Kick-off: bench-top CHN elemental analyser with sample carousel

Fuel, soil and food laboratories ask us for an instrument that burns weighed samples and reports their carbon, hydrogen and nitrogen. They buy from our catalogue and run it with their own staff, so it must arrive complete and be serviceable with ordinary hand tools. Plan for 150 a year.

What it must do
- Hold 36 samples and work through them unattended, with each result within 6 minutes.
- Take samples of 70 to 100 mg, wrapped in foil, up to 8 mm across and 10 mm high, with up to 70 mg of carbon.
- Burn them in oxygen at up to 1,050 °C. Air carried in with a sample must not spoil the nitrogen result.

Where it stands
- An indoor bench at 15 to 35 °C. At most 750 mm wide, 850 mm deep with its connectors, 850 mm high and 120 kg.
- Mains 220 V, 50 Hz, up to 4.5 kW.
- Oxygen and helium arrive at 0.25 MPa in 1/8 inch tube, drive gas at 0.29 MPa in 4 mm tube.
- The laboratory's computer is reached by CAN, on a five-pole M12 connector.

How it is treated
- Someone will lean on the carousel with 200 N, and pull an open door against its stop with 100 N.
- Consumables that are changed often must come out without tools. A new crucible may need hand tools, but no gas line may be undone for it.
- The operator must see from the front that oxygen flows, and have one control there that takes power off all heaters and drives. Losing mains power must not open the furnace.
- Design to IEC 61010-1 for laboratory equipment.

Processes and suppliers are open.

# The design

**One capsule, no air**

Nitrogen sets the hardest condition. One millilitre of air holds about 0.9 mg of it, nearly as much as a 100 mg sample with 1% nitrogen. Each capsule must therefore wait in a small closed space, be flushed with oxygen, and only then enter the furnace.

I let gravity do the loading. A horizontal tube would need a pusher that reaches into 1,050 °C. With a vertical tube the capsule falls through a quartz lance of 13 mm bore into a crucible, and nothing that moves reaches into the furnace. This puts the carousel on top of the furnace, with the disc's top 479 mm above the bench.

The disc has 36 holes of 9.5 mm on a 148 mm circle, which leaves 3.4 mm between holes. A stepper on the spindle doesn't suit a 10° pitch: at 1.8° a step that is 5.6 steps, so it needs gearing or microstepping, and current to hold position. Drive gas is on hand anyway. A 16 mm cylinder gives 201 mm² × 0.29 MPa = 58 N, and a pawl puts this on rim pins at 82.5 mm radius: 4.8 N m, of which I count on 3.4. One pitch is 14.4 mm of arc, so a 20 mm stroke leaves over 5 mm for the pawl to drop behind the next pin. A sprung 120° acetal cone settles and holds the position. I estimate 0.6 N m to leave it, and 2 N m if friction is bad.

Below the disc, a slide carries first a funnel and then, 30 mm along, a seal piston over the drop line. A ball valve would be shorter, but its bore carries its own air, and its seats rub at every turn. My face seal moves only 1 mm. Air on the ring between 36 and 14 mm pushes it down with 864 mm² × 0.29 = 250 N. The return spring takes 74 N and the rings about 30 N. That leaves 146 N, against 61 N from 0.12 MPa under the 25.5 mm face ring. The other 85 N must squeeze this ring, which is to be tested. The capsule waits on a 45° wedge, which a solenoid draws back by 12 mm. The coil lies outside a closed stainless tube, so there is no sliding gas seal.

**One volume of gas, three readings**

I could read the gas as it streams past, but its composition changes all through the burn, and every flow error enters the result. I collect it instead. A free piston with a 285 mm stroke in a 150 mm glass bore holds 5.0 L, which fills in 50 s at 6 L/min. A 100 mm bore would need 640 mm of stroke and leave no height for valves and boards above it. At 0.12 MPa the ends pull 2.1 kN, or 530 N on each of four M8 tie rods; the glass sees 0.12 × 77.5 / 5 = 1.9 MPa.

Water is read in an infrared cell with a 112 mm path, carbon dioxide in one of 16 mm. Nitrogen needs the oxygen removed over hot copper. For the whole 5 L that would use about 25 g of copper per sample. A loop of 3 mm bore and 630 mm length takes a 4.5 mL dose, a thousandth of the gas, and so of the copper. Helium carries it through the copper and two absorbers to a conductivity cell.

**Hot enough to burn, warm enough to stay dry**

The furnace is a quartz U-tube, 38 × 2.5 mm, with a 1.5 kW fibre half shell round each leg: combustion at up to 1,050 °C, afterburner at 850 °C. Gas pressure pushes the tube down with 2 × 1,134 mm² × 0.12 MPa = 272 N, so its bend is bedded in firebrick that stands on an 8 mm aluminium floor; soft fibre alone would creep. The outlet cap floats 1.1 mm on the second leg, because quartz legs are only 80 mm apart within 1 mm.

The gas leaves too hot for a plastic line. It runs in steel to an aluminium cooler on the head plate's edge, which should bring it from 440 to 175 °C. From there to the dosing valve everything is heated, because I estimate a dew point of 34 °C: the lines by sleeves, the filters by pads at 60 °C, ballast and detector chamber to 70 °C.

The lance holder is aluminium, so that heat runs into the head and not into the lance's FKM rings. I expect about 150 °C there, with 185 °C at the hottest spot, against a limit of 200 °C. So thin a margin isn't shown by an estimate: these rings, and the outlet cap's, where the gas leaves at 440 °C, must be measured at full heat before release.

**Making 150 a year**

Cabinet and frames are laser cut and folded, which needs no tooling of their own: 1.5 mm skins, 2 mm where things hang, 2.5 mm for the base. Each extra 0.5 mm of steel is 3.9 kg/m², so thickness goes only where it works, and the valve shelf is aluminium. Gas blocks are milled and round pieces turned, mostly in 6061. Stainless steel serves at the loading chamber and the hot outlet. The bevelled door and furnace cover are vacuum formed in flame-retardant PC-ABS, with 1.5° of draft; injection tools of that size don't suit 150 sets.

Heaters, quartz, cylinders, the dosing valve, gas valves, regulators and rail units are bought.

**Lines, and what happens when power goes**

Most mains parts sit on two rails behind a partition at the right; the boards stand to its left, on the shelf. Each of the five mains heating circuits has its own fuse and relay. The front button and an independent 1,080 °C limiter act on the contactor. The button also cuts the 24 V to valves and drives; the fans and the 12 V electronics run on. A dump valve then vents slide, indexer and doser, while the seal's valve, open at rest, keeps the seal pressed down. The driver board's transistor-switched outlets, its fan outlets and those that only the button switches use three connector series, so none fits another kind.

**Assembly and getting at the consumables**

Base, bulkhead and partition go first, then the mains rails, the reagent tubes and the furnace with its head and the carousel's hub. Ballast and detectors are put together on the bench and follow; the ballast's tie rods go in on the spot and clamp it to the base. Then come the shelf and rear panel, and last the skins, deck and disc.

Absorbers and dust filters are glass tubes on O-ring nipples behind the door. Pushed up 10 mm, of 15 available, a tube clears its lower nipple and swings out. For the crucible, disc, tray, hub and deck come off. Two captive screws free the loading head, which lifts off its dowels on slack lines and parks 70 mm further back.

**Against the brief**

- 36 places and capsule size: met; the narrowest opening is 9.5 mm for 8 mm, and the disc's pockets are 12 mm deep for 10 mm.
- 1,050 °C, 6 minutes, 36 samples unattended, 70 mg of carbon and nitrogen free of air: to be tested.
- Size: met, 680 × 746 × 740 mm over hinges, carousel and rear fittings, against 750 × 850 × 850 mm; this leaves 104 mm of depth for plugs.
- Mass: about 105 kg of the 120 allowed, to be confirmed on the scales.
- Power: met at 220 V. Heaters rated 4.3 kW at 230 V draw 3.9 kW, and the supplies bring it to 4.1 kW. With mains 10% high and everything on it is 4.9 kW, but the brief's 4.5 kW go with 220 V, and the 20 A then drawn stay under the 25 A breaker.
- Gas, mains and CAN connections: met, by 1/8 inch unions for oxygen and helium, 4 mm for drive gas, a 250 V inlet and a five-pole M12 socket. Drive gas arrives at just the 0.29 MPa that I reckon with, so any loss in its regulator, or in the check valve that the air reserve below needs, comes off the forces of cylinders and seal. These losses, and what then remains to squeeze the face ring, have to be worked out.
- 200 N on the carousel: at the disc's rim it makes 17 N m, or 470 N across each 6001 bearing, besides the 200 N along the axis; a bearing takes about 2.4 kN across. The disc only rests on its hub and may tip 0.2 mm onto the tray: to be tested.
- 100 N on the door: 24 N m over three hinges, 8 N m each, spread by 4 mm steel on both sides: to be tested.
- Consumables and crucible: met. The crucible is slow work, because I put no hatch in the deck. The copper tube, which lasts long, needs a hex key for its guard, and the reagent in the U-tube's second leg needs deck, indexer and outlet cap off.
- Ordinary hand tools, complete delivery: the fasteners take hex keys, spanners, a crosshead driver and circlip pliers, the lance holder crucible tongs; their reach is to be tried, and the packing list has yet to be drawn up.
- Oxygen in view and one front control: met, by a flow meter behind a slot and the button; only the cooling fans, the limiter and the electronics stay on.
- Furnace shut without mains: missed. It stays shut only with the seal over the drop line, and while drive gas lasts. If that fails too, the spring lifts the seal. If the mains fail while the funnel stands over the drop line, the slide stays there, and the way in stays open. A compressor stops with the mains too, so before release an air reserve, sized by the leakage and the furnace's cooling time, both yet to be measured, must be added to hold the seal down until the furnace is cold, and a buffer for the controller's 12 V and, ahead of the button, for the 24 V, to power one last stroke that brings the seal over the drop line. This stroke takes 0.6 s for 30 mm at 50 mm/s; what draws current meanwhile, and so the buffer's size, has still to be worked out. The model has neither reserve nor buffer yet. Both are to be tested by pulling the mains plug and shutting off the drive gas with the funnel over the drop line.
- IEC 61010-1, and work at 15 to 35 °C: to be tested, surface temperatures included.

One weakness stays in the wiring: switched leads can still be swapped among themselves, and only the function test finds that. With two relay leads swapped, one heater would follow another's sensor, so the plugs and sockets must be coded before release.

design.py (build123d, millimetres) builds the pieces and their assembly, and ends with product, the parts list, where each made piece names the folder of its shop programs. Its other words: bodies: what moves as one, the first standing still; joins: how the copies of a body hold; joints: a tree, each at 0 in the pose drawn; flexible: thin and springy; stops: copies that meet at the end of a range; followers: pushed along until they touch; springs: their two ends; cables: drawn only; order: each copy with the way it comes from, and how far; show: about six seconds of the product at work; pushed: stays until it is moved on; yearly: how many are made in a year; spec: the ratings, loads, sizes and flows of such a product; drives: what moves each axis; tools: tool points with their payload. Part 1 of 6:

FILE: design.py
"""Benchtop CHN elemental analyser with a 36-place sample carousel."""
import functools
import math

from build123d import *


X, Y, Z = Vector(1, 0, 0), Vector(0, 1, 0), Vector(0, 0, 1)
ADD, CUT = Mode.ADD, Mode.SUBTRACT
PITCH = {3: 0.5, 4: 0.7, 5: 0.8, 6: 1, 8: 1.25, 10: 1.5, 12: 1}  # ISO metric threads; M12 is fine
CLEAR = {3: 3.4, 4: 4.5, 5: 5.5, 6: 6.6, 8: 9}  # ISO 273 clearance holes
CLINCH_HOLE = {3: 4.2, 4: 5.4, 5: 6.4}  # for self-clinching nuts
PRESS = 0.03  # a dowel's hole is reamed so much under its size
LEAD_ANGLE, LEAD_L = 20, 1.2  # the cone that eases an O-ring into a bore


def seats(up, points, across=None):
    """Places of screws, holes or ports, whose heads or mouths look along up."""
    return [Plane(p, across or (Y if abs(Vector(up).X) > 0.9 else X), up).location for p in points]


def seat(up, *point, across=None):
    return seats(up, [point], across)[0]


def within(frames, places):
    """The same places in each of several frames."""
    return [f * p for f in frames for p in places]


def behind(screws, grip):
    """Seats of the nuts on the far side of what these screws pass."""
    return [p * Pos(0, 0, -grip) * Rot(180, 0, 0) for p in screws]


def lowered(places, by):
    return [p * Pos(0, 0, -by) for p in places]


def on_circle(r, count, z, first=0, up=Z):
    turns = [math.radians(first + 360 * k / count) for k in range(count)]
    return seats(up, [(r * math.cos(a), r * math.sin(a), z) for a in turns])


def grid(xs, ys, z, up=Z):
    return seats(up, [(x, y, z) for x in xs for y in ys])


def both(v):
    return (-v, v)


def spread(count, pitch, middle=0):
    return [middle + (k - (count - 1) / 2) * pitch for k in range(count)]


# ---- Cabinet
HALF, HEIGHT, DEPTH, CORNER = 333, 740, 420, 50
SKIN, FRAME, BASE_T = 1.5, 2, 2.5  # sheet gauges
SKIRT, FLOOR, FRONT, SEAM = 10, 32, -239, 672  # lower edge, top of the base, face of tower and bay, edge of the top cover
INNER, LIP = HALF - SKIN, 20  # inside the skins; width of a flange
EDGE = 13  # screws from a flange's outer corner
TOWER_RIGHT, TOWER_TOP, DOOR_TOP, HOOD_R = -92, 598, 521, 50
TOWER_MID = (TOWER_RIGHT - HALF) / 2
BAY_LEFT, DECK, DECK_FRONT, DECK_LIP, COVER_TOP = -86, 463, -268, 11.5, 450
BAY_MID = (BAY_LEFT + HALF) / 2
JAMB = 36  # front flanges that the magnets hold on
SLOT_L, SLOT_W, SLOT_PITCH = 38, 5, 55  # all vents
HOOD_VENTS = [(x, y) for x in spread(3, SLOT_PITCH, TOWER_MID) for y in spread(5, 15, -55)]
DECK_ROWS = (10, 10, 5, 4, 3, 5, 10)  # slots in each column
DECK_VENTS = [(x, -50 - 18 * k) for x, rows in zip(spread(7, SLOT_PITCH, BAY_MID), DECK_ROWS) for k in range(rows)]
DECK_HOLES = [(-73.5, -249), (63, -249), (263, -249), (320.5, -145)]
DECK_BITE = 95  # radius of the cut-out round the carousel
SIGHT_X, SIGHT_Z, SIGHT_W, SIGHT_H = 122, 673.5, 17, 82
BUTTON = seat(Vector(0, -1, 1), TOWER_MID, FRONT + 30, DOOR_TOP + 30)
PARTITION_X, PARTITION_TOP, SHELF = 170, 730, 500
FEET = grid(both(302), (-200, 394), FLOOR - BASE_T)

# ---- Door and furnace cover, each about the middle of its rim's lower edge
RIM, SHELL_DEPTH, SHELL_R, BEVEL, SHELL_WALL = -241, 45, 18, 17, 3.3
DRAFT = 1.5  # of the formed side walls
DOOR_W, DOOR_H, DOOR_BEVELS = HALF + TOWER_RIGHT, DOOR_TOP - SKIRT, (60, 64)
COVER_W, COVER_H, COVER_BEVELS = HALF - BAY_LEFT, 441, (56, 66)
TONGUE_TOP, TONGUE_LOW = 136, 119.5  # half widths of the flat between the two lower recesses
COVER_VENTS = [(x, z) for x in spread(6, SLOT_PITCH) for z in spread(10, 14, 300)]
DOOR, COVER = Pos(TOWER_MID, RIM, SKIRT), Pos(BAY_MID, RIM, COVER_TOP - COVER_H)
RECESS_L, RECESS_W, RECESS_DEEP = 85, 17, 18
RECESS = Pos(0, 0, DOOR_H) * Rot(DRAFT, 0, 0) * Pos(0, -13, 0)
GLUE = 0.2
POST_L, POST_D, SPIGOT_D, MAGNET_T = SHELL_DEPTH - SHELL_WALL - 1, 18, 8, 3
COVER_POSTS = seats(Y, [(BAY_MID + x, FRONT - MAGNET_T, COVER.position.Z + z) for x in both(181) for z in (85, 350)])
DOOR_POSTS = seats(Y, [(TOWER_RIGHT - 29, FRONT - MAGNET_T, z) for z in (110, 420)])
HINGE_X, HINGE_Y, HINGE_L, HINGE_LEAF, HINGE_T, KNUCKLE, DOOR_OPEN = -HALF - 5, -240, 60, 25, 4.5, 9.6, 110
HINGE_PITCH = 223
HINGES = [Pos(HINGE_X, HINGE_Y, z) for z in spread(3, HINGE_PITCH, 265)]
DOOR_LEAVES = [h * Rot(0, 0, DRAFT) for h in HINGES]
LEAF_PITCH, LEAF_EDGE = 36, 15
LEAF_HOLES = {s: seats(-X, [(5 - HINGE_T, LEAF_EDGE * s, z) for z in both(LEAF_PITCH / 2)]) for s in (1, -1)}
WALL_HINGE_SCREWS, DOOR_HINGE_SCREWS = within(HINGES, LEAF_HOLES[1]), within(DOOR_LEAVES, LEAF_HOLES[-1])
STILE_T, STILE_FOOT = 4, (-185, -95)  # the plate behind the hinges
STILE_SCREWS = grid([20 - INNER], (-172, -108), FLOOR + STILE_T)
DOOR_STRIP = behind([DOOR_LEAVES[1] * seat(-X, 5 - HINGE_T, -LEAF_EDGE, 0)], HINGE_T + SHELL_WALL)[0]

# ---- Cabinet screws and cable ways
WALLS = {"tower left": (-HALF, 1), "tower right": (TOWER_RIGHT, -1), "bay left": (BAY_LEFT + SKIN, 1), "bay right": (INNER, -1)}  # outer face, inward
FOOT_ROWS = (-172, -40)
WALL_SCREWS = {name: seats(-Y, [(x + s * EDGE, -SKIN, z) for z in ((90, 275, 460) if "tower" in name else (70, 420))])
               + (seats(-X, [(x, y, SKIRT + 9) for y in FOOT_ROWS]) if name == "tower left" else grid([x + s * EDGE], FOOT_ROWS, FLOOR + SKIN))
               for name, (x, s) in WALLS.items()}
SIDE_POINTS = [(y, z) for y in (EDGE, DEPTH - EDGE) for z in (130, 380, 655)] + [(y, SKIRT + 9) for y in spread(3, 170, DEPTH / 2)]
SIDE_SCREWS = [p for s in (-1, 1) for p in seats(X * s, [(s * HALF, y, z) for y, z in SIDE_POINTS])]
TOP_SCREWS = [p for s in (-1, 1) for p in seats(X * s, [(s * HALF, y, SEAM + 8) for y in (EDGE, DEPTH - EDGE)])]
BULKHEAD_SCREWS = grid((-280, -100, 100, 280), [EDGE], FLOOR + FRAME)
REAR_SCREWS = seats(Y, [(x, DEPTH, SKIRT + 9) for x in spread(4, 190)])
PARTITION_SCREWS = grid([PARTITION_X + EDGE], (60, 210, 360), FLOOR + FRAME) + seats(-Y, [(PARTITION_X + EDGE, 0, z) for z in (100, 400)])
PARTITION_REAR_SCREWS = seats(Y, [(PARTITION_X + EDGE, DEPTH, z) for z in (100, 400, 700)])
SHELF_SCREWS = seats(-Y, [(x, 0, SHELF - EDGE) for x in (-300, -210)]) + seats(X, [(PARTITION_X + FRAME, y, SHELF - EDGE) for y in (60, 360)])
SHELF_REAR_SCREWS = seats(Y, [(x, DEPTH, SHELF - EDGE) for x in (-290, -80, 130)])
LEDGE_SCREWS = seats(-Y, [(x, -SKIN, DECK - SKIN - 16) for x in spread(3, 150, BAY_MID)])
DECK_SCREWS = grid(spread(2, 265, BAY_MID), [-19], DECK) + seats(Z, [(-73.5, -224, DECK), (320.5, -122, DECK)])
WAY_L, WAY_W = 90, 36  # grommet openings
BULKHEAD_WAYS = seats(-Y, [(x, 0, z) for x, z in ((-20, 415), (250, 400), (250, 110), (-255, 550))])
PARTITION_WAYS = seats(X, [(PARTITION_X + FRAME, 250, 570), (PARTITION_X + FRAME, 100, 250)])
SHELF_WAYS = seats(Z, [(-190, 50, SHELF), (-60, 50, SHELF), (-140, 245, SHELF), (-20, 245, SHELF)])

# ---- Loading head, about the drop line at the top of the head plate
HOLE_R, PLACES = 74, 36
CAROUSEL_X, CAROUSEL_Y, HEAD_Z = 163, -222, 392
HEAD, SPINDLE = Pos(CAROUSEL_X, CAROUSEL_Y + HOLE_R, HEAD_Z), Pos(CAROUSEL_X, CAROUSEL_Y, HEAD_Z)
PLATE_T, LEGS, TUBE_D, TUBE_BORE, SEAT_D, SEAT_DEEP = 16, 80, 38, 33, 43.9, 13.5
HOLDER_D, HOLDER_SEAT, END_PLAY, TUBE_RING = 46.5, 3.1, 2.5, 1.75 - SEAT_DEEP  # the quartz ends clear of holder and cap, for a stack of 1.5 either way
GLAND_RING_H = 6  # it stands on a ledge of the head plate, and closes the groove of the first leg's O-ring
SLEEVE_D, SLEEVE_FLOAT = 48, 1.25  # the outlet cap centres itself on its leg before it is screwed down
HEAD_SCREWS = grid((-117, 97), (-82, 28), 0)
BLOCK_X0, BLOCK_X1, BLOCK_W, BLOCK_H, SHOULDER_H, RAIL_W, RAIL_T, NECK_W = -43, 58, 62, 36, 24, 50, 5, 44
# For a new crucible, disc, tray, hub and deck come off. With its two captive screws undone the head lifts straight up,
# on lines that lie crosswise in slack loops, and is set down HEAD_PARK further back, clear of the lance holder.
FOOT_W, FOOT_H, HEAD_PARK = 86, 13, 70
HOLD_SCREWS = seats(Z, [(16 * s, -37 * s, FOOT_H) for s in (1, -1)])
HEAD_DOWELS, DOWEL_L, DOWEL_OUT = grid(both(35), [-20], 0), 10, 3
JAW_D, JAW_H, JAW_TRAVEL, ROD_Z = 18, 19, 12, 16  # the wedge's height on its axis
PLUNGER_BORE, COLLAR_X, CORE_DEEP, COIL_X, COIL_L, COIL_D = 16, 28, 42, 8, 40, 26
SOLENOID = seat(X, BLOCK_X1, 0, ROD_Z)
SOLENOID_SCREWS = on_circle(11.5, 2, 4)
SLIDE_X0, SLIDE_X1, SLIDE_TOP, SLIDE_TRAVEL, SLIDE_ROD_Z = -14, 62, 58, 30, 47
SEAL_D, SEAL_CEILING, STEM_D, SPRING_SEAT, SEAL_TRAVEL = 36, 46, 14, 51, 1
SEAL = Pos(SLIDE_TRAVEL, 0, 0)
CYLINDER_SIDE, CYLINDER_REACH, LOCK_T, MOUNT_T = 29, 17, 3, 8  # a compact cylinder of 16 bore, with a longer rod
CYLINDER_SCREWS = grid(both(9), both(9), MOUNT_T)
SLIDE_CYLINDER = seat(-X, SLIDE_X1 + LOCK_T + CYLINDER_REACH, 0, SLIDE_ROD_Z)
MOUNT_X = SLIDE_CYLINDER.position.X - MOUNT_T
MOUNT_POSTS = seats(X, [(BLOCK_X1, y, z) for y in both(25) for z in (6, 18)])
MOUNT_SCREWS = [p * Pos(0, 0, MOUNT_X + MOUNT_T - BLOCK_X1) for p in MOUNT_POSTS]
OXYGEN_PORT, EXHAUST_PORT = seats(Y, [(x, BLOCK_W / 2, 18.5) for x in (15, -4)])  # behind the jaw, and beside the waiting sample
SEAL_PORT = seat(Y, SLIDE_TRAVEL, BLOCK_W / 2, 52)
OUTLET = Pos(-LEGS, 0, 0)
OUTLET_BOSS, SPOT_D, SPOT_DEEP = 30, 11, 1.2  # the outlet's fitting seals on a spot face
OUTLET_SCREWS, OUTLET_PORT = on_circle(29.5, 3, 6, 30), seat(Y, 0, OUTLET_BOSS / 2 - SPOT_DEEP, 13)
PLATE_LEFT, COOLER_T, COOLER_L, COOLER_TOP, COOLER_PASSES = -125, 16, 110, 22, (OUTLET_PORT.position.Z, -1)
COOLER = Pos(PLATE_LEFT - COOLER_T / 2, -31, 0)  # on the head plate's edge
COOLER_PORTS, COOLER_ENDS = (seats(Y * s, [(0, s * COOLER_L / 2, z) for z in COOLER_PASSES]) for s in (1, -1))  # in and out; plugged
COOLER_LINK, COOLER_SCREWS = seat(Z, 0, 10 - COOLER_L / 2, COOLER_TOP), seats(-X, [(-COOLER_T / 2, y, -9) for y in both(30)])

# ---- Carousel, about its axis at the top of the head plate
RING_D, RING_Z, RING_T, PIN_R, PIN_D, PIN_L = 173, 66.5, 5, 82.5, 3, 12
TRAY_D, TRAY_Z, TRAY_FLOOR, TRAY_TOP = 176, 72, 75, 81
DISC_D, DISC_Z, DISC_TOP, SAMPLE_D, CAP_D = 170, 75.2, 87, 9.5, 84
HUB_D, HUB_SPIGOT, DROP_D = 126, 20, 10
DISC_LAND = 2.5  # the disc's bore widens below it, so that it can't cock on the cap
DRIVE_PINS = on_circle(58, 3, RING_Z + RING_T, 20)
HUB_SCREWS = on_circle(30, 3, RING_Z, 0, -Z)
SPINDLE_FLANGE, SPINDLE_PIN = 4, seat(Z, 14, 0, RING_Z)  # the pin keys the ring to the spindle, so that a hand on the ring holds it against the centre screw
HOUSING_D, HOUSING_H, BEARINGS_Z, HOUSING_SCREWS = 36, 60, (12, 48), on_circle(24, 4, 8, 45)
DETENT_R, DETENT_D, DETENT_TURN = 57, 7, -5  # the detent has a ring of holes of its own under the hub, away from the samples
HOME_AT, DETENT_AT = (-40, 14), tuple(Vector(DETENT_R, 0).rotate(Axis.Z, DETENT_TURN))[:2]
STAY_R, STAY = 102, Rot(0, 0, -25)
TRAY_PIN = STAY * seat(Y, 0, TRAY_D / 2, 77.5)
STAY_SCREWS = grid(both(6), [STAY_R], DECK + SKIN - HEAD_Z)

# ---- Indexer, about the pawl's pivot with the cylinder drawn in
INDEX_STROKE, PAWL_L, PAWL_Z, PAWL_T, PAWL_TIP = 20, 30, 57.5, 7.8, 13
PIVOT_L = 5  # the pivot's shoulder; its head lies in a step of the pawl, 4 under the deck
INDEXER = Pos(-93, -HOLE_R + PIN_D / 2 + INDEX_STROKE + PAWL_L, 0)
GUIDE_Z, CARRIAGE_Z, CARRIAGE_END, INDEX_ROD_Z, GUIDE_Y = 36, 46, 22, 51.5, -14
INDEX_CYLINDER = seat(-Y, 0, CARRIAGE_END + LOCK_T + CYLINDER_REACH, INDEX_ROD_Z, across=-X)
GUIDE_HOLES = grid([0], spread(5, 20, -24), GUIDE_Z + 3)
GUIDE_SCREWS = [GUIDE_HOLES[k] for k in (0, 1, 4)]
CARRIAGE_SCREWS = grid(both(7.5), spread(2, 10, GUIDE_Y), CARRIAGE_Z + 7)
BRACKET_SCREWS, BRACKET_DOWELS = grid([-10], (-62, -36), GUIDE_Z - 6), grid([10], (-62, -28), 0)  # it lifts off whole, to refill the second leg
PAWL_LIFT = 14.7  # degrees until it meets the carriage's wall
PAWL_SPRING = seat(X, -16, -18, PAWL_Z + PAWL_T / 2)

# ---- Combustion furnace, about the middle of its floor
AIR_GAP, PAN_T = 10, 8  # about 50 W pass the floor board and the tube's seat; the pan spreads them, and the draught from the base's slots takes them off
FURNACE = Pos(CAROUSEL_X - LEGS / 2, CAROUSEL_Y + HOLE_R, FLOOR + AIR_GAP + PAN_T)
FURNACE_W, FURNACE_D, FURNACE_H, FLOOR_T, BOARD_T, ROOF_T, STANDOFF_L = 270, 180, 296, 45, 25, 10, 20
BEND_Z, SADDLE_H = FLOOR_T + TUBE_D / 2 + LEGS / 2, 18  # where the U-tube's legs begin; how deep its bend is bedded
SADDLE_L, SADDLE_W = 96, 50
FURNACE_SIDES, FOOT_L = [Location(), Rot(0, 0, 180)], 34  # combustion zone, afterburner
SIDE_FOOT_SCREWS, PAN_SCREWS = (grid([FURNACE_W / 2 + 25], both(y), FRAME) for y in (70, 32))
SIDE_TOP_SCREWS = grid([FURNACE_W / 2 + EDGE], both(45), FURNACE_H + ROOF_T)
PANEL_HOLES = [(x, z) for x in both(FURNACE_W / 2 + EDGE) for z in (40, FURNACE_H - 40)]
SHIELD_GAP = 10
HOLLOW_W, COIL_TURNS, WINDING_D, DIVIDER_T = 62, spread(7, 28, 172), 6, 16
ROOF_MOUTH = HOLLOW_W + 8  # the U-tube lifts out through it
TERMINAL, TAILS = seat(X, FURNACE_W / 2 + FRAME, -20, COIL_TURNS[5]), both(6)
TAIL_D, TAIL_X, TAIL_Y = 3, 115, 52  # the tails run through the fibre, outside the winding
TERMINAL_POSTS, TERMINAL_POST_L, TERMINAL_LOW = grid(both(19), [0], 5), 25, -62
TERMINAL_SCREWS = [p * Pos(0, 0, TERMINAL_POST_L + SKIN) for p in TERMINAL_POSTS]
GLAND = seat(-Y, 0, TERMINAL_LOW, 15)
PROBE_D, PROBE_L = 4.5, 125  # it lies beside its leg at the crucible's height, with ten diameters in the hollow
THERMOCOUPLE = seat(X, FURNACE_W / 2 + FRAME, 25, sum(COIL_TURNS[2:4]) / 2, across=Z)
THERMOCOUPLE_SCREWS = grid(both(12), [0], 3)
FURNACE_EARTH = seat(Z, -120, 75, FURNACE_H + ROOF_T)
INNER_NUTS = behind(within([THERMOCOUPLE], THERMOCOUPLE_SCREWS), 3 + FRAME) + behind(within([TERMINAL], TERMINAL_POSTS), 5 + FRAME)
SIDE_NUTS = (behind(SIDE_TOP_SCREWS, ROOF_T + FRAME) + INNER_NUTS
             + behind([seat(Y * s, x, s * FURNACE_D / 2, z) for s in (-1, 1) for x, z in PANEL_HOLES if x > 0], FRAME))

# ---- Reduction furnace and reagent tubes in the tower
REDUCTION_X, REDUCTION_Y, REDUCTION_Z, HEATER_D, HEATER_L = -249, -54, 250, 90, 240
GLASS_D, GLASS_BORE, REDUCTION_L, REAGENT_L, HOLDER_H = 22, 17, 360, 180, 20
END_GAPS, PLUGGED, STUB_D, STUB_L = (2, 17), 10, 10, 8  # a tube is pushed up into the upper gap, and then swings off its lower nipple
REDUCTION = Pos(REDUCTION_X, 0, REDUCTION_Z)
ENDS = [Location(), Rot(0, 180, 0)]  # lower and upper
REDUCTION_HOLDERS = [REDUCTION * e * Pos(0, 0, -REDUCTION_L / 2 - gap) for e, gap in zip(ENDS, END_GAPS)]
FILTER_GAP, HOLDER_PAD_T = 4, 5  # the dust filters' holders are heated, and stand off the bulkhead on insulating spacers
REAGENT_PAIRS = [Pos(-150, y, z) for y, z in ((-FILTER_GAP, 175), (0, 425))]  # dust filters, absorbers
REAGENT_HOLDERS = [p * e * Pos(0, 0, -REAGENT_L / 2 - gap) for p in REAGENT_PAIRS for e, gap in zip(ENDS, END_GAPS)]
REAGENT_X, REAGENT_Y, PORT_Z = both(20), -22, -13
REDUCTION_HOLDER_SCREWS = seats(Y, [(x, FRAME, -HOLDER_H / 2) for x in both(12)])
REAGENT_HOLDER_SCREWS = seats(Y, [(x, FRAME, -HOLDER_H / 2) for x in both(7)])
FILTER_SCREWS = lowered(within(REAGENT_HOLDERS[:2], REAGENT_HOLDER_SCREWS), -FILTER_GAP)
HOLDER_PORTS = within(REDUCTION_HOLDERS, [seat(Y, 0, 0, PORT_Z)]) + within(REAGENT_HOLDERS, seats(Y, [(x, 0, PORT_Z) for x in REAGENT_X]))
HEATER_BRACKETS = [REDUCTION * e * Pos(0, 0, -HEATER_L / 2) for e in ENDS]
HEATER_BRACKET_SCREWS = seats(-Y, [(x, -FRAME, -14) for x in both(30)])
GUARD_W, HEATER_LEADS, HEATER_SLOT = 98, 33, 26  # with guard and plug off, the reduction tube swings out through the slot like the others
FILTER_HEATER, FILTER_BED = REAGENT_PAIRS[0] * seat(-Y, 0, FILTER_GAP, 45), (-130, 40)
GUARD_SCREWS = seats(-Y, [(x, -SKIN, z) for x in both(GUARD_W / 2 + 9) for z in both(95)])

# ---- Ballast, about its axis at the foot of the glass
BALLAST_BORE, BALLAST_STROKE, PISTON_H, END_T, END_D, END_SPIGOT, BALLAST_LIFT = 150, 285, 40, 16, 210, 14, 10
CUSHION = 1  # between the glass and each end
JACKET_T, END_PAD_D, END_PAD_T = 7, 164, 9
GLASS_L = BALLAST_STROKE + PISTON_H + 2 * END_SPIGOT
BALLAST = Pos(58, 150, FLOOR + BALLAST_LIFT + END_T)
BALLAST_ENDS = [BALLAST, BALLAST * Pos(0, 0, GLASS_L) * Rot(0, 180, 0)]
TIE_RODS, BALLAST_PORT = on_circle(93, 4, 0, 45), seat(Y, 0, END_D / 2, -END_T / 2)
BALLAST_EARTH = seat(Z, 0, -96, 0, across=Y)  # tapped through, between lands that are masked from the anodising

# ---- Heated chamber, about the middle of its floor; its plate's top is BED
CHAMBER = Pos(-190, 215, FLOOR)
BOX_W, BOX_D, BOX_H, FOAM, BED_T, BED_LIFT = 260, 330, 190, 20, 12, 25
BED = CHAMBER * Pos(0, 0, FRAME + BED_LIFT + BED_T)
BED_SCREWS = grid(both(92), both(128), 0)
LID_SCREWS = [p for s in (-1, 1) for p in seats(X * s, [(s * (BOX_W / 2 + FRAME + 0.3), y, BOX_H - 11) for y in both(120)])]
BOX_WAYS = [seat(-Y, 0, -BOX_D / 2, 130), seat(X, BOX_W / 2, 80, 130)]  # all lines pass the walls, packed round with wool, so that the lid lifts off
CELL_W, CELL_H, CELL_BORE, CELL_SPIGOT = 44, 30, 12, 4
CELLS, LIGHT_PATHS = [Pos(x, -40, 0) for x in (-74, -24)], (112, 16)  # water; carbon dioxide, whose 1.8% from 70 mg of carbon take half the light
CELL_LENGTHS = [path + 2 * CELL_SPIGOT for path in LIGHT_PATHS]
CELL_SCREWS = [seats(Z, [(s * x, s * y, CELL_H) for s in (-1, 1)]) for x, y in ((16, 25), (12, 0))]
CELL_PORTS = [grid([0], both(y), CELL_H) for y in (48, 6)]
CELL_ENDS = [[seat(Y * s, 0, s * length / 2, CELL_H / 2) for s in (-1, 1)] for length in CELL_LENGTHS]
CELL_HOLDS = [cell * p for cell, screws in zip(CELLS, CELL_SCREWS) for p in screws]
CELL_END_SCREWS = grid(both(16), [0], 4)
TCD, TCD_W, TCD_L, TCD_H = Pos(58, -85, 0), 60, 60, 30
FILAMENTS, TCD_PORTS, TCD_SCREWS = grid(both(14), both(8), TCD_H), grid(both(14), both(22), TCD_H), grid([0], both(20), TCD_H)
DOSER, DOSER_TURN = Pos(-40, 90, 0), 60
DOSER_SCREWS, DOSER_PORTS = grid(both(32), [0], 4), on_circle(14, 6, 62)
DOSER_AIR = seats(X, [(25, 0, z) for z in (14, 30)])
PAD_LEADS, PROBE, BED_EARTH = Pos(13, 48, 0), Pos(15, 125, 0), Pos(50, 128, 0)
BOX_NUTS = behind(LID_SCREWS, 2 * FRAME + 0.3)

# ---- Valves and boards; those on the shelf about its top
MANIFOLD_L, MANIFOLD_W, MANIFOLD_H = 110, 30, 28
STATIONS = grid(spread(3, 28), [0], MANIFOLD_H)
NOSE_BORE, NOSE_RING = 6, 16  # each cartridge's nose seals in a reamed bore, between gallery and outlet
OUTLETS = seats(-Y, [(p.position.X, -MANIFOLD_W / 2, 16) for p in STATIONS])
GALLERY = [seat(X * s, s * MANIFOLD_L / 2, 0, 7) for s in (-1, 1)]
MANIFOLD_SCREWS = seats(Z, [(-45, 9, MANIFOLD_H), (45, -9, MANIFOLD_H)])
MANIFOLDS = [Pos(-120, 115, SHELF), Pos(-120, 200, SHELF), BED * Pos(70, 30, 0) * Rot(0, 0, -90)]  # oxygen, helium, ballast
REGULATORS = [Pos(x, 340, SHELF) for x in spread(3, 42, 100)] + [Pos(-10, 150, SHELF)]  # oxygen and helium 0.1 MPa, drive gas 0.29, ballast return 0.083
REGULATOR_SCREWS = grid([0], both(22), 3)
FLOW_CONTROLLER, PILOTS = Pos(75, 100, SHELF), Pos(95, 215, SHELF)
FLOW_CONTROLLER_SCREWS, PILOT_SCREWS = grid(both(30), [20], 3), grid(both(49), [0], 6)
PURGE_VALVE = Pos(60, 45, SHELF) * Rot(0, 0, 90)
FURNACE_RELIEF, RELIEF_VENT = Pos(140, 55, SHELF), seat(Z, 0, 0, 55)  # in the dry line to the lance, past the last valve
METER = seat(Y, SIGHT_X, FRAME + 30, SIGHT_Z)
METER_PORTS = [Pos(0, y, 0) for y in both(47)]
METER_BRACKET_SCREWS = seats(-X, [(PARTITION_X - FRAME, 54, SIGHT_Z + z) for z in both(40)])
BOARD_LIFT, PCB_T = 10, 1.6
MAIN_BOARD, AMPLIFIER_BOARD = (160, 110), (70, 50)
CONTROLLER, DRIVER = Pos(-235, 340, SHELF + BOARD_LIFT), Pos(-55, 340, SHELF + BOARD_LIFT)
*AMPLIFIERS, BRIDGE = [Pos(-280, y, SHELF + BOARD_LIFT) for y in (100, 160, 220)]
MAIN_HOLES, AMPLIFIER_HOLES = (grid(both(w / 2 - 5), both(h / 2 - 5), 0) for w, h in (MAIN_BOARD, AMPLIFIER_BOARD))
DRIVER_PLUGS = {**dict(zip([f"valve {k}" for k in range(1, 9)] + ["relay 5"], ((x, -45) for x in spread(9, 15)))), "jaw": (-72, -25), "trace": (-72, -3), "pilots": (65, 5), "contactor": (65, -22), "link": (-66, 20),
                **dict(zip(("fan 1", "fan 2", "fan 3", "relay 1", "relay 2", "relay 3", "relay 4", "button", "supply"), ((x, 45) for x in spread(9, 15))))}
CONTROLLER_PLUGS = {**dict(zip(("amplifier 1", "amplifier 2", "bridge"), ((x, -45) for x in spread(3, 25, -35)))), **{f"pressure {k + 1}": (x, -45) for k, x in enumerate(spread(3, 15, 35))},
                    **dict(zip(("reed 1", "reed 2", "reed 3", "reed 4", "home", "platinum 1", "platinum 2", "CAN", "supply"), ((x, 45) for x in spread(9, 15)))),
                    "thermocouple 1": (-70, -15), "thermocouple 2": (-70, 15), "thermocouple 3": (-70, 0), "flow": (65, -20), "link": (65, 15)}
AMPLIFIER_PLUGS = {"sensor": (-12, -18), "source": (12, -18), "link": (0, 18)}
BRIDGE_PLUGS = {**{f"filament {k + 1}": (x, -18) for k, x in enumerate(spread(4, 12))}, "link": (0, 18)}

# ---- Mains side and rear panel
RAIL_L = 372
DIN_RAILS = [seat(X, PARTITION_X + FRAME, 220, z) for z in (150, 370)]  # EN 60715, 35 x 7.5
DIN_SCREWS = grid(both(RAIL_L / 2 - 8), [0], 1)
RELAYS = [DIN_RAILS[0] * Pos(x, 0, 0) for x in spread(5, 32, -92)]  # combustion zone, reduction furnace, ballast, chamber, afterburner
FUSES, CONTACTOR, TERMINALS = (DIN_RAILS[0] * Pos(x, 0, 0) for x in (20, 75, 130))
SUPPLY, QUIET_SUPPLY, LIMITER, EARTH_BAR = (DIN_RAILS[1] * Pos(x, 0, 0) for x in (-100, -35, 30, 115))
EARTH_STUD = seat(X, PARTITION_X + FRAME, 370, 70)
FAN_SIDE, FAN_T, FAN_BORE, FAN_HUB, FAN_BLADES = 120, 25, 115.6, 42, 7
FANS = [seat(Y, 90, FRAME, 370), seat(-Y, -190, DEPTH - FRAME, 350), seat(-Y, 258, DEPTH - FRAME, 590)]  # air flows against the axis
FAN_SCREWS = grid(both(52.5), both(52.5), FAN_T)
UNIONS = seats(Y, [(x, DEPTH, 620) for x in spread(3, 42, 100)] + [(x, DEPTH, 300) for x in (-20, 20)] + [(x, DEPTH, 620) for x in (-26, 16, -68)])  # oxygen, helium, drive gas, four vents, the furnace relief's vent
CAN_SOCKET, INLET, BREAKER = seat(Y, -200, DEPTH, 620), seat(Y, 290, DEPTH, 90), seat(Y, 290, DEPTH, 250)
INLET_SCREWS, BREAKER_SCREWS = grid(both(16), both(16), 3), grid([0], both(26), 0)
INLET_POLES, BREAKER_POLES = on_circle(10, 3, -30, 90, -Z), grid(both(10), both(20), -48, -Z)
REAR_VENTS = [(x, z) for x in spread(5, SLOT_PITCH, 20) for z in spread(14, 14, 160)]
PORT_L, THROTTLE_MOUTH = 14, seat(Z, 11, 0, 22)  # a fitting's mouth above its seat

# ---- Self-clinching M4 nuts and earth studs, by the sheet that holds them
FOOT_SCREWS, HUNG_SCREWS = ([p for row in WALL_SCREWS.values() for p in row if (p.position.Z < FLOOR + 5) == low] for low in (True, False))
FURNACE_HALVES = within([FURNACE], FURNACE_SIDES)
FURNACE_LEGS = [p * Pos(0, 0, -FRAME - PAN_T - AIR_GAP) for p in within(FURNACE_HALVES, SIDE_FOOT_SCREWS)]
UNIT_SCREWS = within(REGULATORS + [PURGE_VALVE, FURNACE_RELIEF], REGULATOR_SCREWS) + within([FLOW_CONTROLLER], FLOW_CONTROLLER_SCREWS)
BOARD_POSTS = within([CONTROLLER, DRIVER], MAIN_HOLES) + within(AMPLIFIERS + [BRIDGE], AMPLIFIER_HOLES)
SKIN_NUTS = {y: behind([p for p in SIDE_SCREWS + TOP_SCREWS if abs(p.position.Y - y) < LIP], SKIN + FRAME) for y in (0, DEPTH)}
NUTS = {
    "Base-1": behind(FOOT_SCREWS + [p for p in SIDE_SCREWS if p.position.Z < FLOOR], SKIN + BASE_T) + behind(STILE_SCREWS, STILE_T + BASE_T)
    + behind(FURNACE_LEGS, BASE_T) + behind(BULKHEAD_SCREWS + REAR_SCREWS + PARTITION_SCREWS[:3], FRAME + BASE_T),
    "Bulkhead-1": SKIN_NUTS[0] + behind(HUNG_SCREWS + LEDGE_SCREWS + within([REDUCTION], GUARD_SCREWS), SKIN + FRAME) + behind(within(HEATER_BRACKETS, HEATER_BRACKET_SCREWS), 2 * FRAME),
    "Partition-1": behind(PARTITION_SCREWS[3:] + PARTITION_REAR_SCREWS + METER_BRACKET_SCREWS, 2 * FRAME) + behind(within(DIN_RAILS, DIN_SCREWS), 1 + FRAME),
    "Furnace side-1": within(FURNACE_HALVES[:1], SIDE_NUTS), "Furnace side-2": within(FURNACE_HALVES[1:], SIDE_NUTS), "Chamber box-1": within([CHAMBER], BOX_NUTS),
    "Shelf-1": behind(SHELF_SCREWS + SHELF_REAR_SCREWS, 2 * FRAME) + behind(within(MANIFOLDS[:2], MANIFOLD_SCREWS), MANIFOLD_H + FRAME)
    + behind(UNIT_SCREWS, 3 + FRAME) + behind(within([PILOTS], PILOT_SCREWS), 6 + FRAME),
    "Rear panel-1": SKIN_NUTS[DEPTH],
}
CLINCH_NUTS = [(f"Clinch nut M4-{k}", *nut) for k, nut in enumerate(((host, place) for host, places in NUTS.items() for place in places), 1)]
BED_NUTS, INLET_NUTS = behind(within([BED], BED_SCREWS), BED_T + BED_LIFT + FRAME + BASE_T), behind(within([INLET], INLET_SCREWS), 3 + FRAME)
SIDES, SIDE_EARTH = [Pos(0, DEPTH / 2, 0) * Rot(0, 0, turn) for turn in (0, 180)], seat(-X, INNER, 0, 280)
EARTHS = {"Base-1": seat(Z, 250, 330, FLOOR), "Bulkhead-1": seat(Y, 300, FRAME, 260), "Rear panel-1": seat(-Y, 230, DEPTH - FRAME, 300), "Tower wall right-1": seat(-X, TOWER_RIGHT - SKIN, -80, 420),
          "Side panel-1": SIDES[0] * SIDE_EARTH, "Side panel-2": SIDES[1] * SIDE_EARTH, "Top cover-1": seat(-Z, 250, 330, HEIGHT - SKIN)}


# ---- Features, each added to the piece that is being built
def block(x0, x1, y0, y1, z0, z1, mode=ADD, r=0):
    with BuildSketch(Plane.XY.offset(z0)) as outline:
        with Locations(((x0 + x1) / 2, (y0 + y1) / 2)):
            RectangleRounded(x1 - x0, y1 - y0, r) if r else Rectangle(x1 - x0, y1 - y0)
    extrude(outline.sketch, z1 - z0, mode=mode)


def boss(places, d, z0, z1, mode=ADD, sides=0):
    """Round bosses or pockets along each place's axis; with sides, prisms of d across flats."""
    with BuildSketch(*[Plane(p).offset(z0) for p in places or [Location()]]) as outline:
        RegularPolygon(d / 2, sides, major_radius=False) if sides else Circle(d / 2)
    extrude(outline.sketch, z1 - z0, mode=mode)


def prism(plane, corners, z0, z1, mode=ADD):
    with BuildSketch(plane.offset(z0)) as outline:
        Polygon(*corners, align=None)
    extrude(outline.sketch, z1 - z0, dir=plane.z_dir, mode=mode)


def slots(plane, points, length, width, z0, z1, mode=CUT):
    with BuildSketch(plane.offset(z0)) as outline:
        with Locations(*points):
            SlotOverall(length, width)
    extrude(outline.sketch, z1 - z0, dir=plane.z_dir, mode=mode)


def turned(*profile, mode=ADD):
    """A body of revolution about z through (diameter, z) corners."""
    with BuildSketch(Plane.XZ) as half:
        Polygon(*[(d / 2, z) for d, z in profile], align=None)
    revolve(half.sketch, Axis.Z, mode=mode)


def groove(d, bottom, z0, z1):
    """Corners of a groove in a diameter d, for a turned profile."""
    return (d, z0), (bottom, z0), (bottom, z1), (d, z1)


def sink(places, *profile):
    """Cuts a hole of (diameter, depth) corners under each place."""
    with BuildPart(mode=Mode.PRIVATE) as tool:
        turned((0, 0), *[(d, -deep) for d, deep in profile])
    with Locations(*places):
        add(tool.part, mode=CUT)


def drill(places, d, depth, blind=False):
    sink(places, (d, 0), (d, depth), (0, depth + 0.3 * d * blind))


def ream(places, d, depth):
    sink(places, (d, 0), (d, depth), (0, depth))


def counterbore(places, d, depth):
    sink(places, (d, 0), (d, depth), (0, depth))


def countersink(places, d):
    sink(places, (d, 0), (0, d / 2))


def lead_in(places, d, depth):
    sink(places, (d + 2 * depth * math.tan(math.radians(LEAD_ANGLE)), 0), (d, depth), (0, depth))


def tap(places, d, depth, blind=False):
    """A blind thread is drilled three pitches deeper."""
    core, deep = d - PITCH[d], depth + 3 * PITCH[d]
    sink(places, (d, 0), (d, depth), *([(core, depth), (core, deep), (0, deep + 0.3 * core)] if blind else [(0, depth)]))


def port(places, reach, d=2.5):
    """An M5 gas port and the passage behind it."""
    tap(places, 5, 5, blind=True)
    drill(places, d, reach, blind=True)


def flange(a, b, out, way, t, length):
    """Folded square along the outside corner a to b, inside radius t: it faces out and runs along way."""
    with BuildSketch(Plane(a, -out, (-out).cross(way))) as fold:
        with Locations((2 * t, 2 * t)):
            Circle(2 * t)
            Circle(t, mode=CUT)
        Rectangle(2 * t, 2 * t, align=Align.MIN, mode=Mode.INTERSECT)
        with Locations((0, 2 * t)):
            Rectangle(t, length - 2 * t, align=Align.MIN)
    extrude(fold.sketch, (b - a).length, dir=(b - a).normalized())


def panel(face, at, u, v, t, *flanges, web=True):
    """A sheet whose outside looks along face, spanning u and v on the other two axes, with flanges (side, width[, from, to]) folded back."""
    axis = lambda way: [abs(c) for c in way].index(1)
    n, spans = axis(face), [list(u), list(v)]
    spans.insert(n, sorted((at, at - t * sum(face))))
    flat = [list(s) for s in spans]
    for side, *_ in flanges:
        flat[axis(side)][sum(side) > 0] = spans[axis(side)][sum(side) > 0] - 2 * t * sum(side)
    if web:
        block(*flat[0], *flat[1], *flat[2])
    for side, width, *ends in flanges:
        k = axis(side)
        a, b = (Vector(*[{n: at, k: spans[k][sum(side) > 0]}.get(i, e) for i in range(3)]) for e in ends or flat[3 - n - k])
        flange(a, b, side, -face, t, width)


def cable_ways(places, deep, spare=4):
    for place in places:
        slots(Plane(place), [(0, 0)], WAY_L + spare, WAY_W + spare, -deep, 0)


def fan_guards(places):
    """Ring slots in front of a fan, and the holes for its screws."""
    for place in places:
        with BuildSketch(Plane(place)) as rings:
            for r in range(54, 14, -8):
                Circle(r + 2.5)
                Circle(r - 2.5, mode=CUT)
            for turn in (45, -45):
                Rectangle(FAN_SIDE, 6, rotation=turn, mode=CUT)
        extrude(rings.sketch, -FRAME, mode=CUT)
    drill(lowered(within(places, FAN_SCREWS), FAN_T), CLEAR[4], FRAME)


# ---- Cabinet
def make_base():
    with BuildPart() as base:
        drop = FLOOR - SKIRT
        panel(Z, FLOOR, both(INNER), (FRONT, DEPTH - FRAME), BASE_T, (-Y, drop), (Y, drop), *[(s, drop, FRONT + 27, DEPTH - 8) for s in both(X)])
        drill(NUTS["Base-1"], CLINCH_HOLE[4], BASE_T)
        drill(BED_NUTS, CLINCH_HOLE[5], BASE_T)
        drill([EARTHS["Base-1"]], 4, BASE_T)
        drill(lowered(FEET, -BASE_T), 11, BASE_T)
        drill(lowered(within([BALLAST], TIE_RODS), END_T + BALLAST_LIFT), CLEAR[8], BASE_T)
        inlets = [(x, y) for x in (TOWER_MID - 30, TOWER_MID + 30) for y in spread(5, 14, -170)] + [(x, y) for x in (240, 295) for y in spread(10, 14, 200)]
        inlets += [(x, y) for x in spread(4, SLOT_PITCH, FURNACE.position.X) for y in spread(3, 50, FURNACE.position.Y)]
        slots(Plane.XY, inlets, SLOT_L, SLOT_W, FLOOR - BASE_T, FLOOR)  # air inlets
    return base.part


def end_wall(face, at, foot):
    """The outline that the top cover wraps, with its flanges."""
    top, r, fold = HEIGHT - SKIN, CORNER - SKIN, 2 * FRAME
    low = FLOOR + fold if foot else SKIRT
    with BuildSketch(Plane.XZ.offset(-at)) as outline:
        with Locations((0, (low + top) / 2)):
            Rectangle(2 * INNER, top - low)
        fillet(outline.vertices().group_by(Axis.Y)[-1], r)
        with Locations(*[(x, (top - r) / 2) for x in both(INNER)]):
            Rectangle(2 * fold, top - r, mode=CUT)
        with Locations((0, top)):
            Rectangle(2 * (INNER - r), 2 * fold, mode=CUT)
    extrude(outline.sketch, FRAME, dir=-face)
    folds = [(s, LIP, FLOOR + fold, top - r - FRAME) for s in both(X)] + [(Z, LIP, *both(INNER - r - FRAME))] + [(-Z, LIP, *both(INNER - fold))] * foot
    panel(face, at, both(INNER), (FLOOR, top), FRAME, *folds, web=False)


def make_bulkhead():
    with BuildPart() as wall:
        end_wall(-Y, 0, foot=True)
        slots(Plane((SIGHT_X, 0, SIGHT_Z), Z, Y), [(0, 0)], SIGHT_H, SIGHT_W, 0, FRAME)
        cable_ways(BULKHEAD_WAYS, FRAME)
        fan_guards(FANS[:1])
        drill(NUTS["Bulkhead-1"], CLINCH_HOLE[4], FRAME)
        drill([EARTHS["Bulkhead-1"]], 4, FRAME)
        holders = within(REDUCTION_HOLDERS, REDUCTION_HOLDER_SCREWS) + FILTER_SCREWS + within(REAGENT_HOLDERS[2:], REAGENT_HOLDER_SCREWS)
        drill(BULKHEAD_SCREWS + PARTITION_SCREWS[3:] + SHELF_SCREWS[:2] + holders, CLEAR[4], FRAME)
        drill(seats(Y, [(p.position.X, FRAME, p.position.Z) for p in HOLDER_PORTS]), 12, FRAME)
        drill([FILTER_HEATER], 15, FRAME)
    return wall.part


def make_rear_panel():
    with BuildPart() as wall:
        end_wall(Y, DEPTH, foot=False)
        fan_guards(FANS[1:])
        slots(Plane.XZ, REAR_VENTS, SLOT_L, SLOT_W, -DEPTH, FRAME - DEPTH)
        drill(REAR_SCREWS + PARTITION_REAR_SCREWS + SHELF_REAR_SCREWS, CLEAR[4], FRAME)
        drill(UNIONS + [CAN_SOCKET], 12.5, FRAME)
        drill([INLET], 33, FRAME)
        drill(INLET_NUTS, CLINCH_HOLE[3], FRAME)
        drill(NUTS["Rear panel-1"], CLINCH_HOLE[4], FRAME)
        drill([EARTHS["Rear panel-1"]], 4, FRAME)
        drill(within([BREAKER], BREAKER_SCREWS), CLEAR[3], FRAME)
        prism(Plane(BREAKER), [(-15, -16), (15, -16), (15, 16), (-15, 16)], -FRAME, 0, CUT)
    return wall.part


def make_top_cover():
    with BuildPart() as cover:
        with BuildSketch(Plane.XZ) as arch:
            for inset, mode in ((0, ADD), (SKIN, CUT)):
                with Locations((0, HEIGHT / 2)):
                    RectangleRounded(2 * (HALF - inset), HEIGHT - 2 * inset, CORNER - inset, mode=mode)
            Rectangle(4 * HALF, 2 * SEAM, mode=CUT)
        extrude(amount=-DEPTH)
        drill(TOP_SCREWS, CLEAR[4], SKIN)
        drill([EARTHS["Top cover-1"]], 4, SKIN)
    return cover.part

def make_side_panel():
    """About the middle of the cabinet's plan, so that one piece serves both sides."""
    with BuildPart() as side:
        top = SEAM - 0.5
        panel(X, HALF, both(DEPTH / 2), (SKIRT, top), SKIN)
        drill(seats(X, [(HALF, y - DEPTH / 2, z) for y, z in SIDE_POINTS]), CLEAR[4], SKIN)
        drill([SIDE_EARTH], 4, SKIN)
    return side.part


def hood_line(inset):
    """Corners of the hood's section, inset from its outside: rear, knee and foot of the 45 degree slope."""
    lean = inset * math.sqrt(2)
    return [(0, TOWER_TOP - inset), (FRONT + TOWER_TOP - DOOR_TOP + lean - inset, TOWER_TOP - inset), (FRONT + lean / 2, DOOR_TOP - lean / 2)]


def make_hood():
    with BuildPart() as hood:
        with BuildSketch(Plane.YZ.offset(-HALF)):
            with BuildLine():
                for inset in (0, SKIN):
                    FilletPolyline(*hood_line(inset), radius=HOOD_R - inset)
                for end in (0, -1):
                    Line(hood_line(0)[end], hood_line(SKIN)[end])
            make_face()
        extrude(amount=DOOR_W, dir=X)
        slots(Plane.XY, HOOD_VENTS, SLOT_L + 2, SLOT_W, TOWER_TOP - SKIN, TOWER_TOP)
        drill([BUTTON], 28.2, SKIN)
    return hood.part


def side_wall(name):
    """A wall of the tower or the furnace bay."""
    x, s = WALLS[name]
    tower, skirted, fold = "tower" in name, name == "tower left", 2 * SKIN
    folds = [(Y, LIP), (-Y, LIP if skirted else JAMB)] + [(-Z, LIP)] * (not skirted)
    with BuildPart() as wall:
        if tower:
            rear, knee, foot = hood_line(SKIN)
            low, brow = SKIRT if skirted else FLOOR + fold, foot[1] + FRONT + fold - foot[0]
            with BuildSketch(Plane.YZ.offset(x)) as outline:
                Polygon((-fold, low), (-fold, rear[1]), knee, (FRONT + fold, brow), (FRONT + fold, low), align=None)
                fillet(outline.vertices().sort_by_distance((*knee, 0))[0], HOOD_R - SKIN)
            extrude(amount=SKIN, dir=X * s)
            spans = {0: (FLOOR + fold, TOWER_TOP - 2 * fold), 1: (FLOOR + fold, DOOR_TOP - fold), 2: (FRONT + fold, -fold)}
            panel(X * -s, x, (FRONT, 0), (FLOOR, TOWER_TOP), SKIN, *[(*f, *spans[k]) for k, f in enumerate(folds)], web=False)
        else:
            panel(X * -s, x, (FRONT, 0), (FLOOR, DECK - SKIN), SKIN, *folds, (Z, LIP))
            drill([p for p in lowered(DECK_SCREWS, SKIN) if abs(p.position.X - x) < LIP], CLINCH_HOLE[5], SKIN)
        drill(WALL_SCREWS[name], CLEAR[4], SKIN)
        drill([p * Pos(0, 0, -FRONT - SKIN) for p in WALL_SCREWS[name] if p.position.Z > FLOOR + 5], 8, SKIN)  # for the driver
        if skirted:
            drill(lowered(WALL_HINGE_SCREWS, HINGE_T), CLEAR[4], SKIN)
        else:
            low, high = (p * Pos(0, 0, MAGNET_T + SKIN) for p in COVER_POSTS + DOOR_POSTS if 0 < s * (p.position.X - x) < JAMB)
            drill([low, high] if tower else [low], SPIGOT_D + 1.5, SKIN)
            if tower:
                drill([EARTHS["Tower wall right-1"]], 4, SKIN)
            else:
                slots(Plane(high), [(0, 0)], SPIGOT_D + 2.5, SPIGOT_D + 0.4, -SKIN, 0)  # the cover hangs here and is free to grow
    return wall.part


def make_tower_wall_left():
    return side_wall("tower left")


def make_tower_wall_right():
    return side_wall("tower right")


def make_bay_wall_left():
    return side_wall("bay left")


def make_bay_wall_right():
    return side_wall("bay right")


def make_hinge_stile():
    """Takes the hinges' screws, and leads the moment of the door's stop into the base"""
    with BuildPart() as stile:
        front, fold, top, (near, far) = FRONT + 4, FLOOR + 2 * STILE_T, DOOR_TOP - 6, STILE_FOOT
        prism(Plane.YZ, [(front, SKIRT + 2), (front + 20, SKIRT + 2), (front + 20, fold), (far, fold), (far, fold + 30), (front + 30, top), (front, top)], -INNER, STILE_T - INNER)
        flange(Vector(-INNER, near, FLOOR), Vector(-INNER, far, FLOOR), -Z, X, STILE_T, 29)
        drill(STILE_SCREWS, CLEAR[4], STILE_T)
        tap(lowered(WALL_HINGE_SCREWS, HINGE_T + SKIN), 4, STILE_T)
    return stile.part


def make_door_strip():
    """Takes the hinges' screws, and spreads their moment along the door's plastic wall"""
    with BuildPart() as strip:
        block(-9, 9, *both(HINGE_PITCH + LEAF_PITCH / 2 + 7), 0, STILE_T, r=3)
        tap(grid([0], [y for hinge in spread(3, HINGE_PITCH) for y in spread(2, LEAF_PITCH, hinge)], STILE_T), 4, STILE_T)
    return strip.part


def make_deck_ledge():
    """Carries the deck's rear edge"""
    with BuildPart() as ledge:
        panel(Z, DECK - SKIN, spread(2, 340, BAY_MID), (-30, 0), SKIN, (Y, 24))
        drill(LEDGE_SCREWS, CLEAR[4], SKIN)
        drill(lowered(DECK_SCREWS[:2], SKIN), CLINCH_HOLE[5], SKIN)
    return ledge.part


def make_deck():
    with BuildPart() as deck:
        drop, tangent = DECK_LIP, DECK_FRONT + 2 * SKIN
        panel(Z, DECK, (BAY_LEFT, HALF), (DECK_FRONT, 0), SKIN, (-Y, drop), (-X, drop), (X, drop))
        mouth = math.sqrt(DECK_BITE ** 2 - (CAROUSEL_Y - tangent - 2) ** 2)
        block(CAROUSEL_X - mouth, CAROUSEL_X + mouth, DECK_FRONT, CAROUSEL_Y, COVER_TOP, DECK, CUT)
        boss([Pos(CAROUSEL_X, CAROUSEL_Y, DECK)], 2 * DECK_BITE, -SKIN, 0, CUT)
        slots(Plane.XY, DECK_VENTS, SLOT_L, SLOT_W + 1, DECK - SKIN, DECK)
        drill(DECK_SCREWS, CLEAR[5], SKIN)
        drill(seats(Z, [(x, y, DECK) for x, y in DECK_HOLES]), 10, SKIN)
        drill([seat(Z, 65, -138, DECK)], 2.5, SKIN)
        drill(lowered(within([SPINDLE * STAY], STAY_SCREWS), SKIN), CLEAR[3], SKIN)
    return deck.part


def shell_body(width, height, bevels, inset, past=0, tongue=False):
    """The door's or the cover's form, inset from its outside; it runs past its rim by past."""
    slope, side = math.tan(math.radians(DRAFT)), SHELL_DEPTH - BEVEL
    w, back = width / 2, past + 10
    with BuildPart() as form:
        with BuildSketch() as plan:
            Polygon((-w - back * slope, back), (-w + SHELL_DEPTH * slope, -SHELL_DEPTH), (w - SHELL_DEPTH * slope, -SHELL_DEPTH), (w + back * slope, back), align=None)
            if inset:
                offset(amount=-inset, kind=Kind.INTERSECTION)
            fillet(plan.vertices().group_by(Axis.Y)[0], SHELL_R - inset)
        extrude(amount=height + 5, both=True)
        low = [(-SHELL_DEPTH - 5, (SHELL_DEPTH + 5) * slope)] if tongue else [(-SHELL_DEPTH - BEVEL, 2 * bevels[0] - side * slope), (-side, side * slope)]
        top = [(-side, height - side * slope), (-SHELL_DEPTH - BEVEL, height - 2 * bevels[1] + side * slope)]
        with BuildSketch(Plane.YZ):
            Polygon((back, -back * slope), (back, height + back * slope), *top, *low, align=None)
            if inset:
                offset(amount=-inset, kind=Kind.INTERSECTION)
        extrude(amount=width, both=True, mode=Mode.INTERSECT)
        for s in (-1, 1) if tongue else ():
            a, b = Vector(s * TONGUE_TOP, -SHELL_DEPTH, bevels[0]), Vector(s * TONGUE_TOP, -side, side * slope)
            cheek = (b - a).cross(Vector(s * TONGUE_LOW, -SHELL_DEPTH, 0) - a).normalized() * -s
            with BuildPart(mode=Mode.PRIVATE) as recess:
                block(*sorted((s * 90, s * width)), -2 * SHELL_DEPTH, 0, -10, 2 * bevels[0])
                for normal in (cheek, (b - a).cross(X).normalized()):
                    split(bisect_by=Plane(a - normal * inset, z_dir=normal))
            add(recess.part, mode=CUT)
        block(-width, width, past, 2 * back, -height, 2 * height, CUT)
    return form.part


DOOR_FORM, COVER_FORM = dict(width=DOOR_W, height=DOOR_H, bevels=DOOR_BEVELS), dict(width=COVER_W, height=COVER_H, bevels=COVER_BEVELS, tongue=True)


def make_door():
    outside, room = shell_body(inset=0, **DOOR_FORM), shell_body(inset=SHELL_WALL, past=1, **DOOR_FORM)
    with BuildPart() as door:
        add(outside)
        add(room, mode=CUT)
        slots(Plane(RECESS.position), [(0, 0)], RECESS_L, RECESS_W, -SHELL_WALL - 1, 1)
        drill([DOOR.inverse() * p for p in DOOR_HINGE_SCREWS], CLEAR[4], 9)
    return door.part


def make_furnace_cover():
    outside, room = shell_body(inset=0, **COVER_FORM), shell_body(inset=SHELL_WALL, past=1, **COVER_FORM)
    with BuildPart() as cover:
        add(outside)
        add(room, mode=CUT)
        slots(Plane.XZ, COVER_VENTS, SLOT_L, SLOT_W + 0.5, SHELL_DEPTH - SHELL_WALL, SHELL_DEPTH)
    return cover.part


def make_finger_cup():
    with BuildPart() as cup:
        slots(Plane.XY, [(0, 0)], RECESS_L + 4, RECESS_W + 4, -RECESS_DEEP - 2, -SHELL_WALL - GLUE, ADD)
        slots(Plane.XY, [(0, 0)], RECESS_L, RECESS_W, -RECESS_DEEP, 0)
    return cup.part


def make_cover_post():
    """Glued into a shell; its spigot finds a hole in the jamb and carries a ring magnet"""
    with BuildPart() as post:
        turned((0, -POST_L), (POST_D, -POST_L), (POST_D, 0), (SPIGOT_D, 0), (SPIGOT_D, 6), (SPIGOT_D - 2, 7), (0, 7))
    return post.part


def hinge_leaf(s):
    """Die-cast surface hinge with a stop: s = 1 is the fixed leaf with the pin and the outer knuckles, -1 the door's."""
    third, half, r = HINGE_L / 6, HINGE_L / 2, KNUCKLE / 2
    mine, other = [(-half, -third - 0.05), (third + 0.05, half)], [(-third, third)]
    with BuildPart() as leaf:
        block(5 - HINGE_T, 5, *sorted((0, s * HINGE_LEAF)), -half, half)
        fillet(leaf.edges().filter_by(Axis.X).group_by(Axis.Y)[-1 if s > 0 else 0], 4)
        for z0, z1 in [(-third - 0.05, third + 0.05)] if s > 0 else [(-half, -third), (third, half)]:
            boss(None, KNUCKLE + 0.6, z0, z1, CUT)
        for z0, z1 in mine if s > 0 else other:
            boss(None, KNUCKLE, z0, z1)
            if s > 0:
                stop = [Vector(5 - HINGE_T, -v).rotate(Axis.Z, DRAFT - DOOR_OPEN) for v in (0, r + 2.4)]
                prism(Plane.XY, [(p.X, p.Y) for p in stop] + [(-3, r + 2), (1, r + 2), (1, 0)], z0, z1)
        boss(None, 4, -half, half) if s > 0 else boss(None, 4.1, -half, half, CUT)
        drill(LEAF_HOLES[s], CLEAR[4], HINGE_T)
        countersink(LEAF_HOLES[s], 9)
    return leaf.part


# ---- Carousel
def make_sample_disc():
    with BuildPart() as disc:
        bore = CAP_D + 0.2
        turned((bore + 3.4, DISC_Z), (DISC_D - 1, DISC_Z), (DISC_D, DISC_Z + 0.5), (DISC_D, DISC_TOP - 2), (DISC_D - 4, DISC_TOP), (bore + 1, DISC_TOP), (bore, DISC_TOP - 0.5), (bore, DISC_TOP - DISC_LAND))
        drill(on_circle(HOLE_R, PLACES, DISC_TOP), SAMPLE_D, DISC_TOP - DISC_Z)
        drill(lowered(DRIVE_PINS, RING_Z + RING_T - DISC_TOP), CLEAR[4], DISC_TOP - DISC_Z)
    return disc.part


def make_drop_tray():
    """Stands still under the disc; its one hole lies on the drop line."""
    with BuildPart() as tray:
        bore, well = HUB_D + 0.2, DISC_D + 0.6
        turned((bore, TRAY_Z), (TRAY_D - 1, TRAY_Z), (TRAY_D, TRAY_Z + 0.5), (TRAY_D, TRAY_TOP - 1.5), (TRAY_D - 3, TRAY_TOP), (well, TRAY_TOP), (well, TRAY_FLOOR), (bore, TRAY_FLOOR))
        drill([seat(Z, 0, HOLE_R, TRAY_FLOOR)], DROP_D + 1, TRAY_FLOOR - TRAY_Z)
        ream([TRAY_PIN], PIN_D - PRESS, 3)
    return tray.part
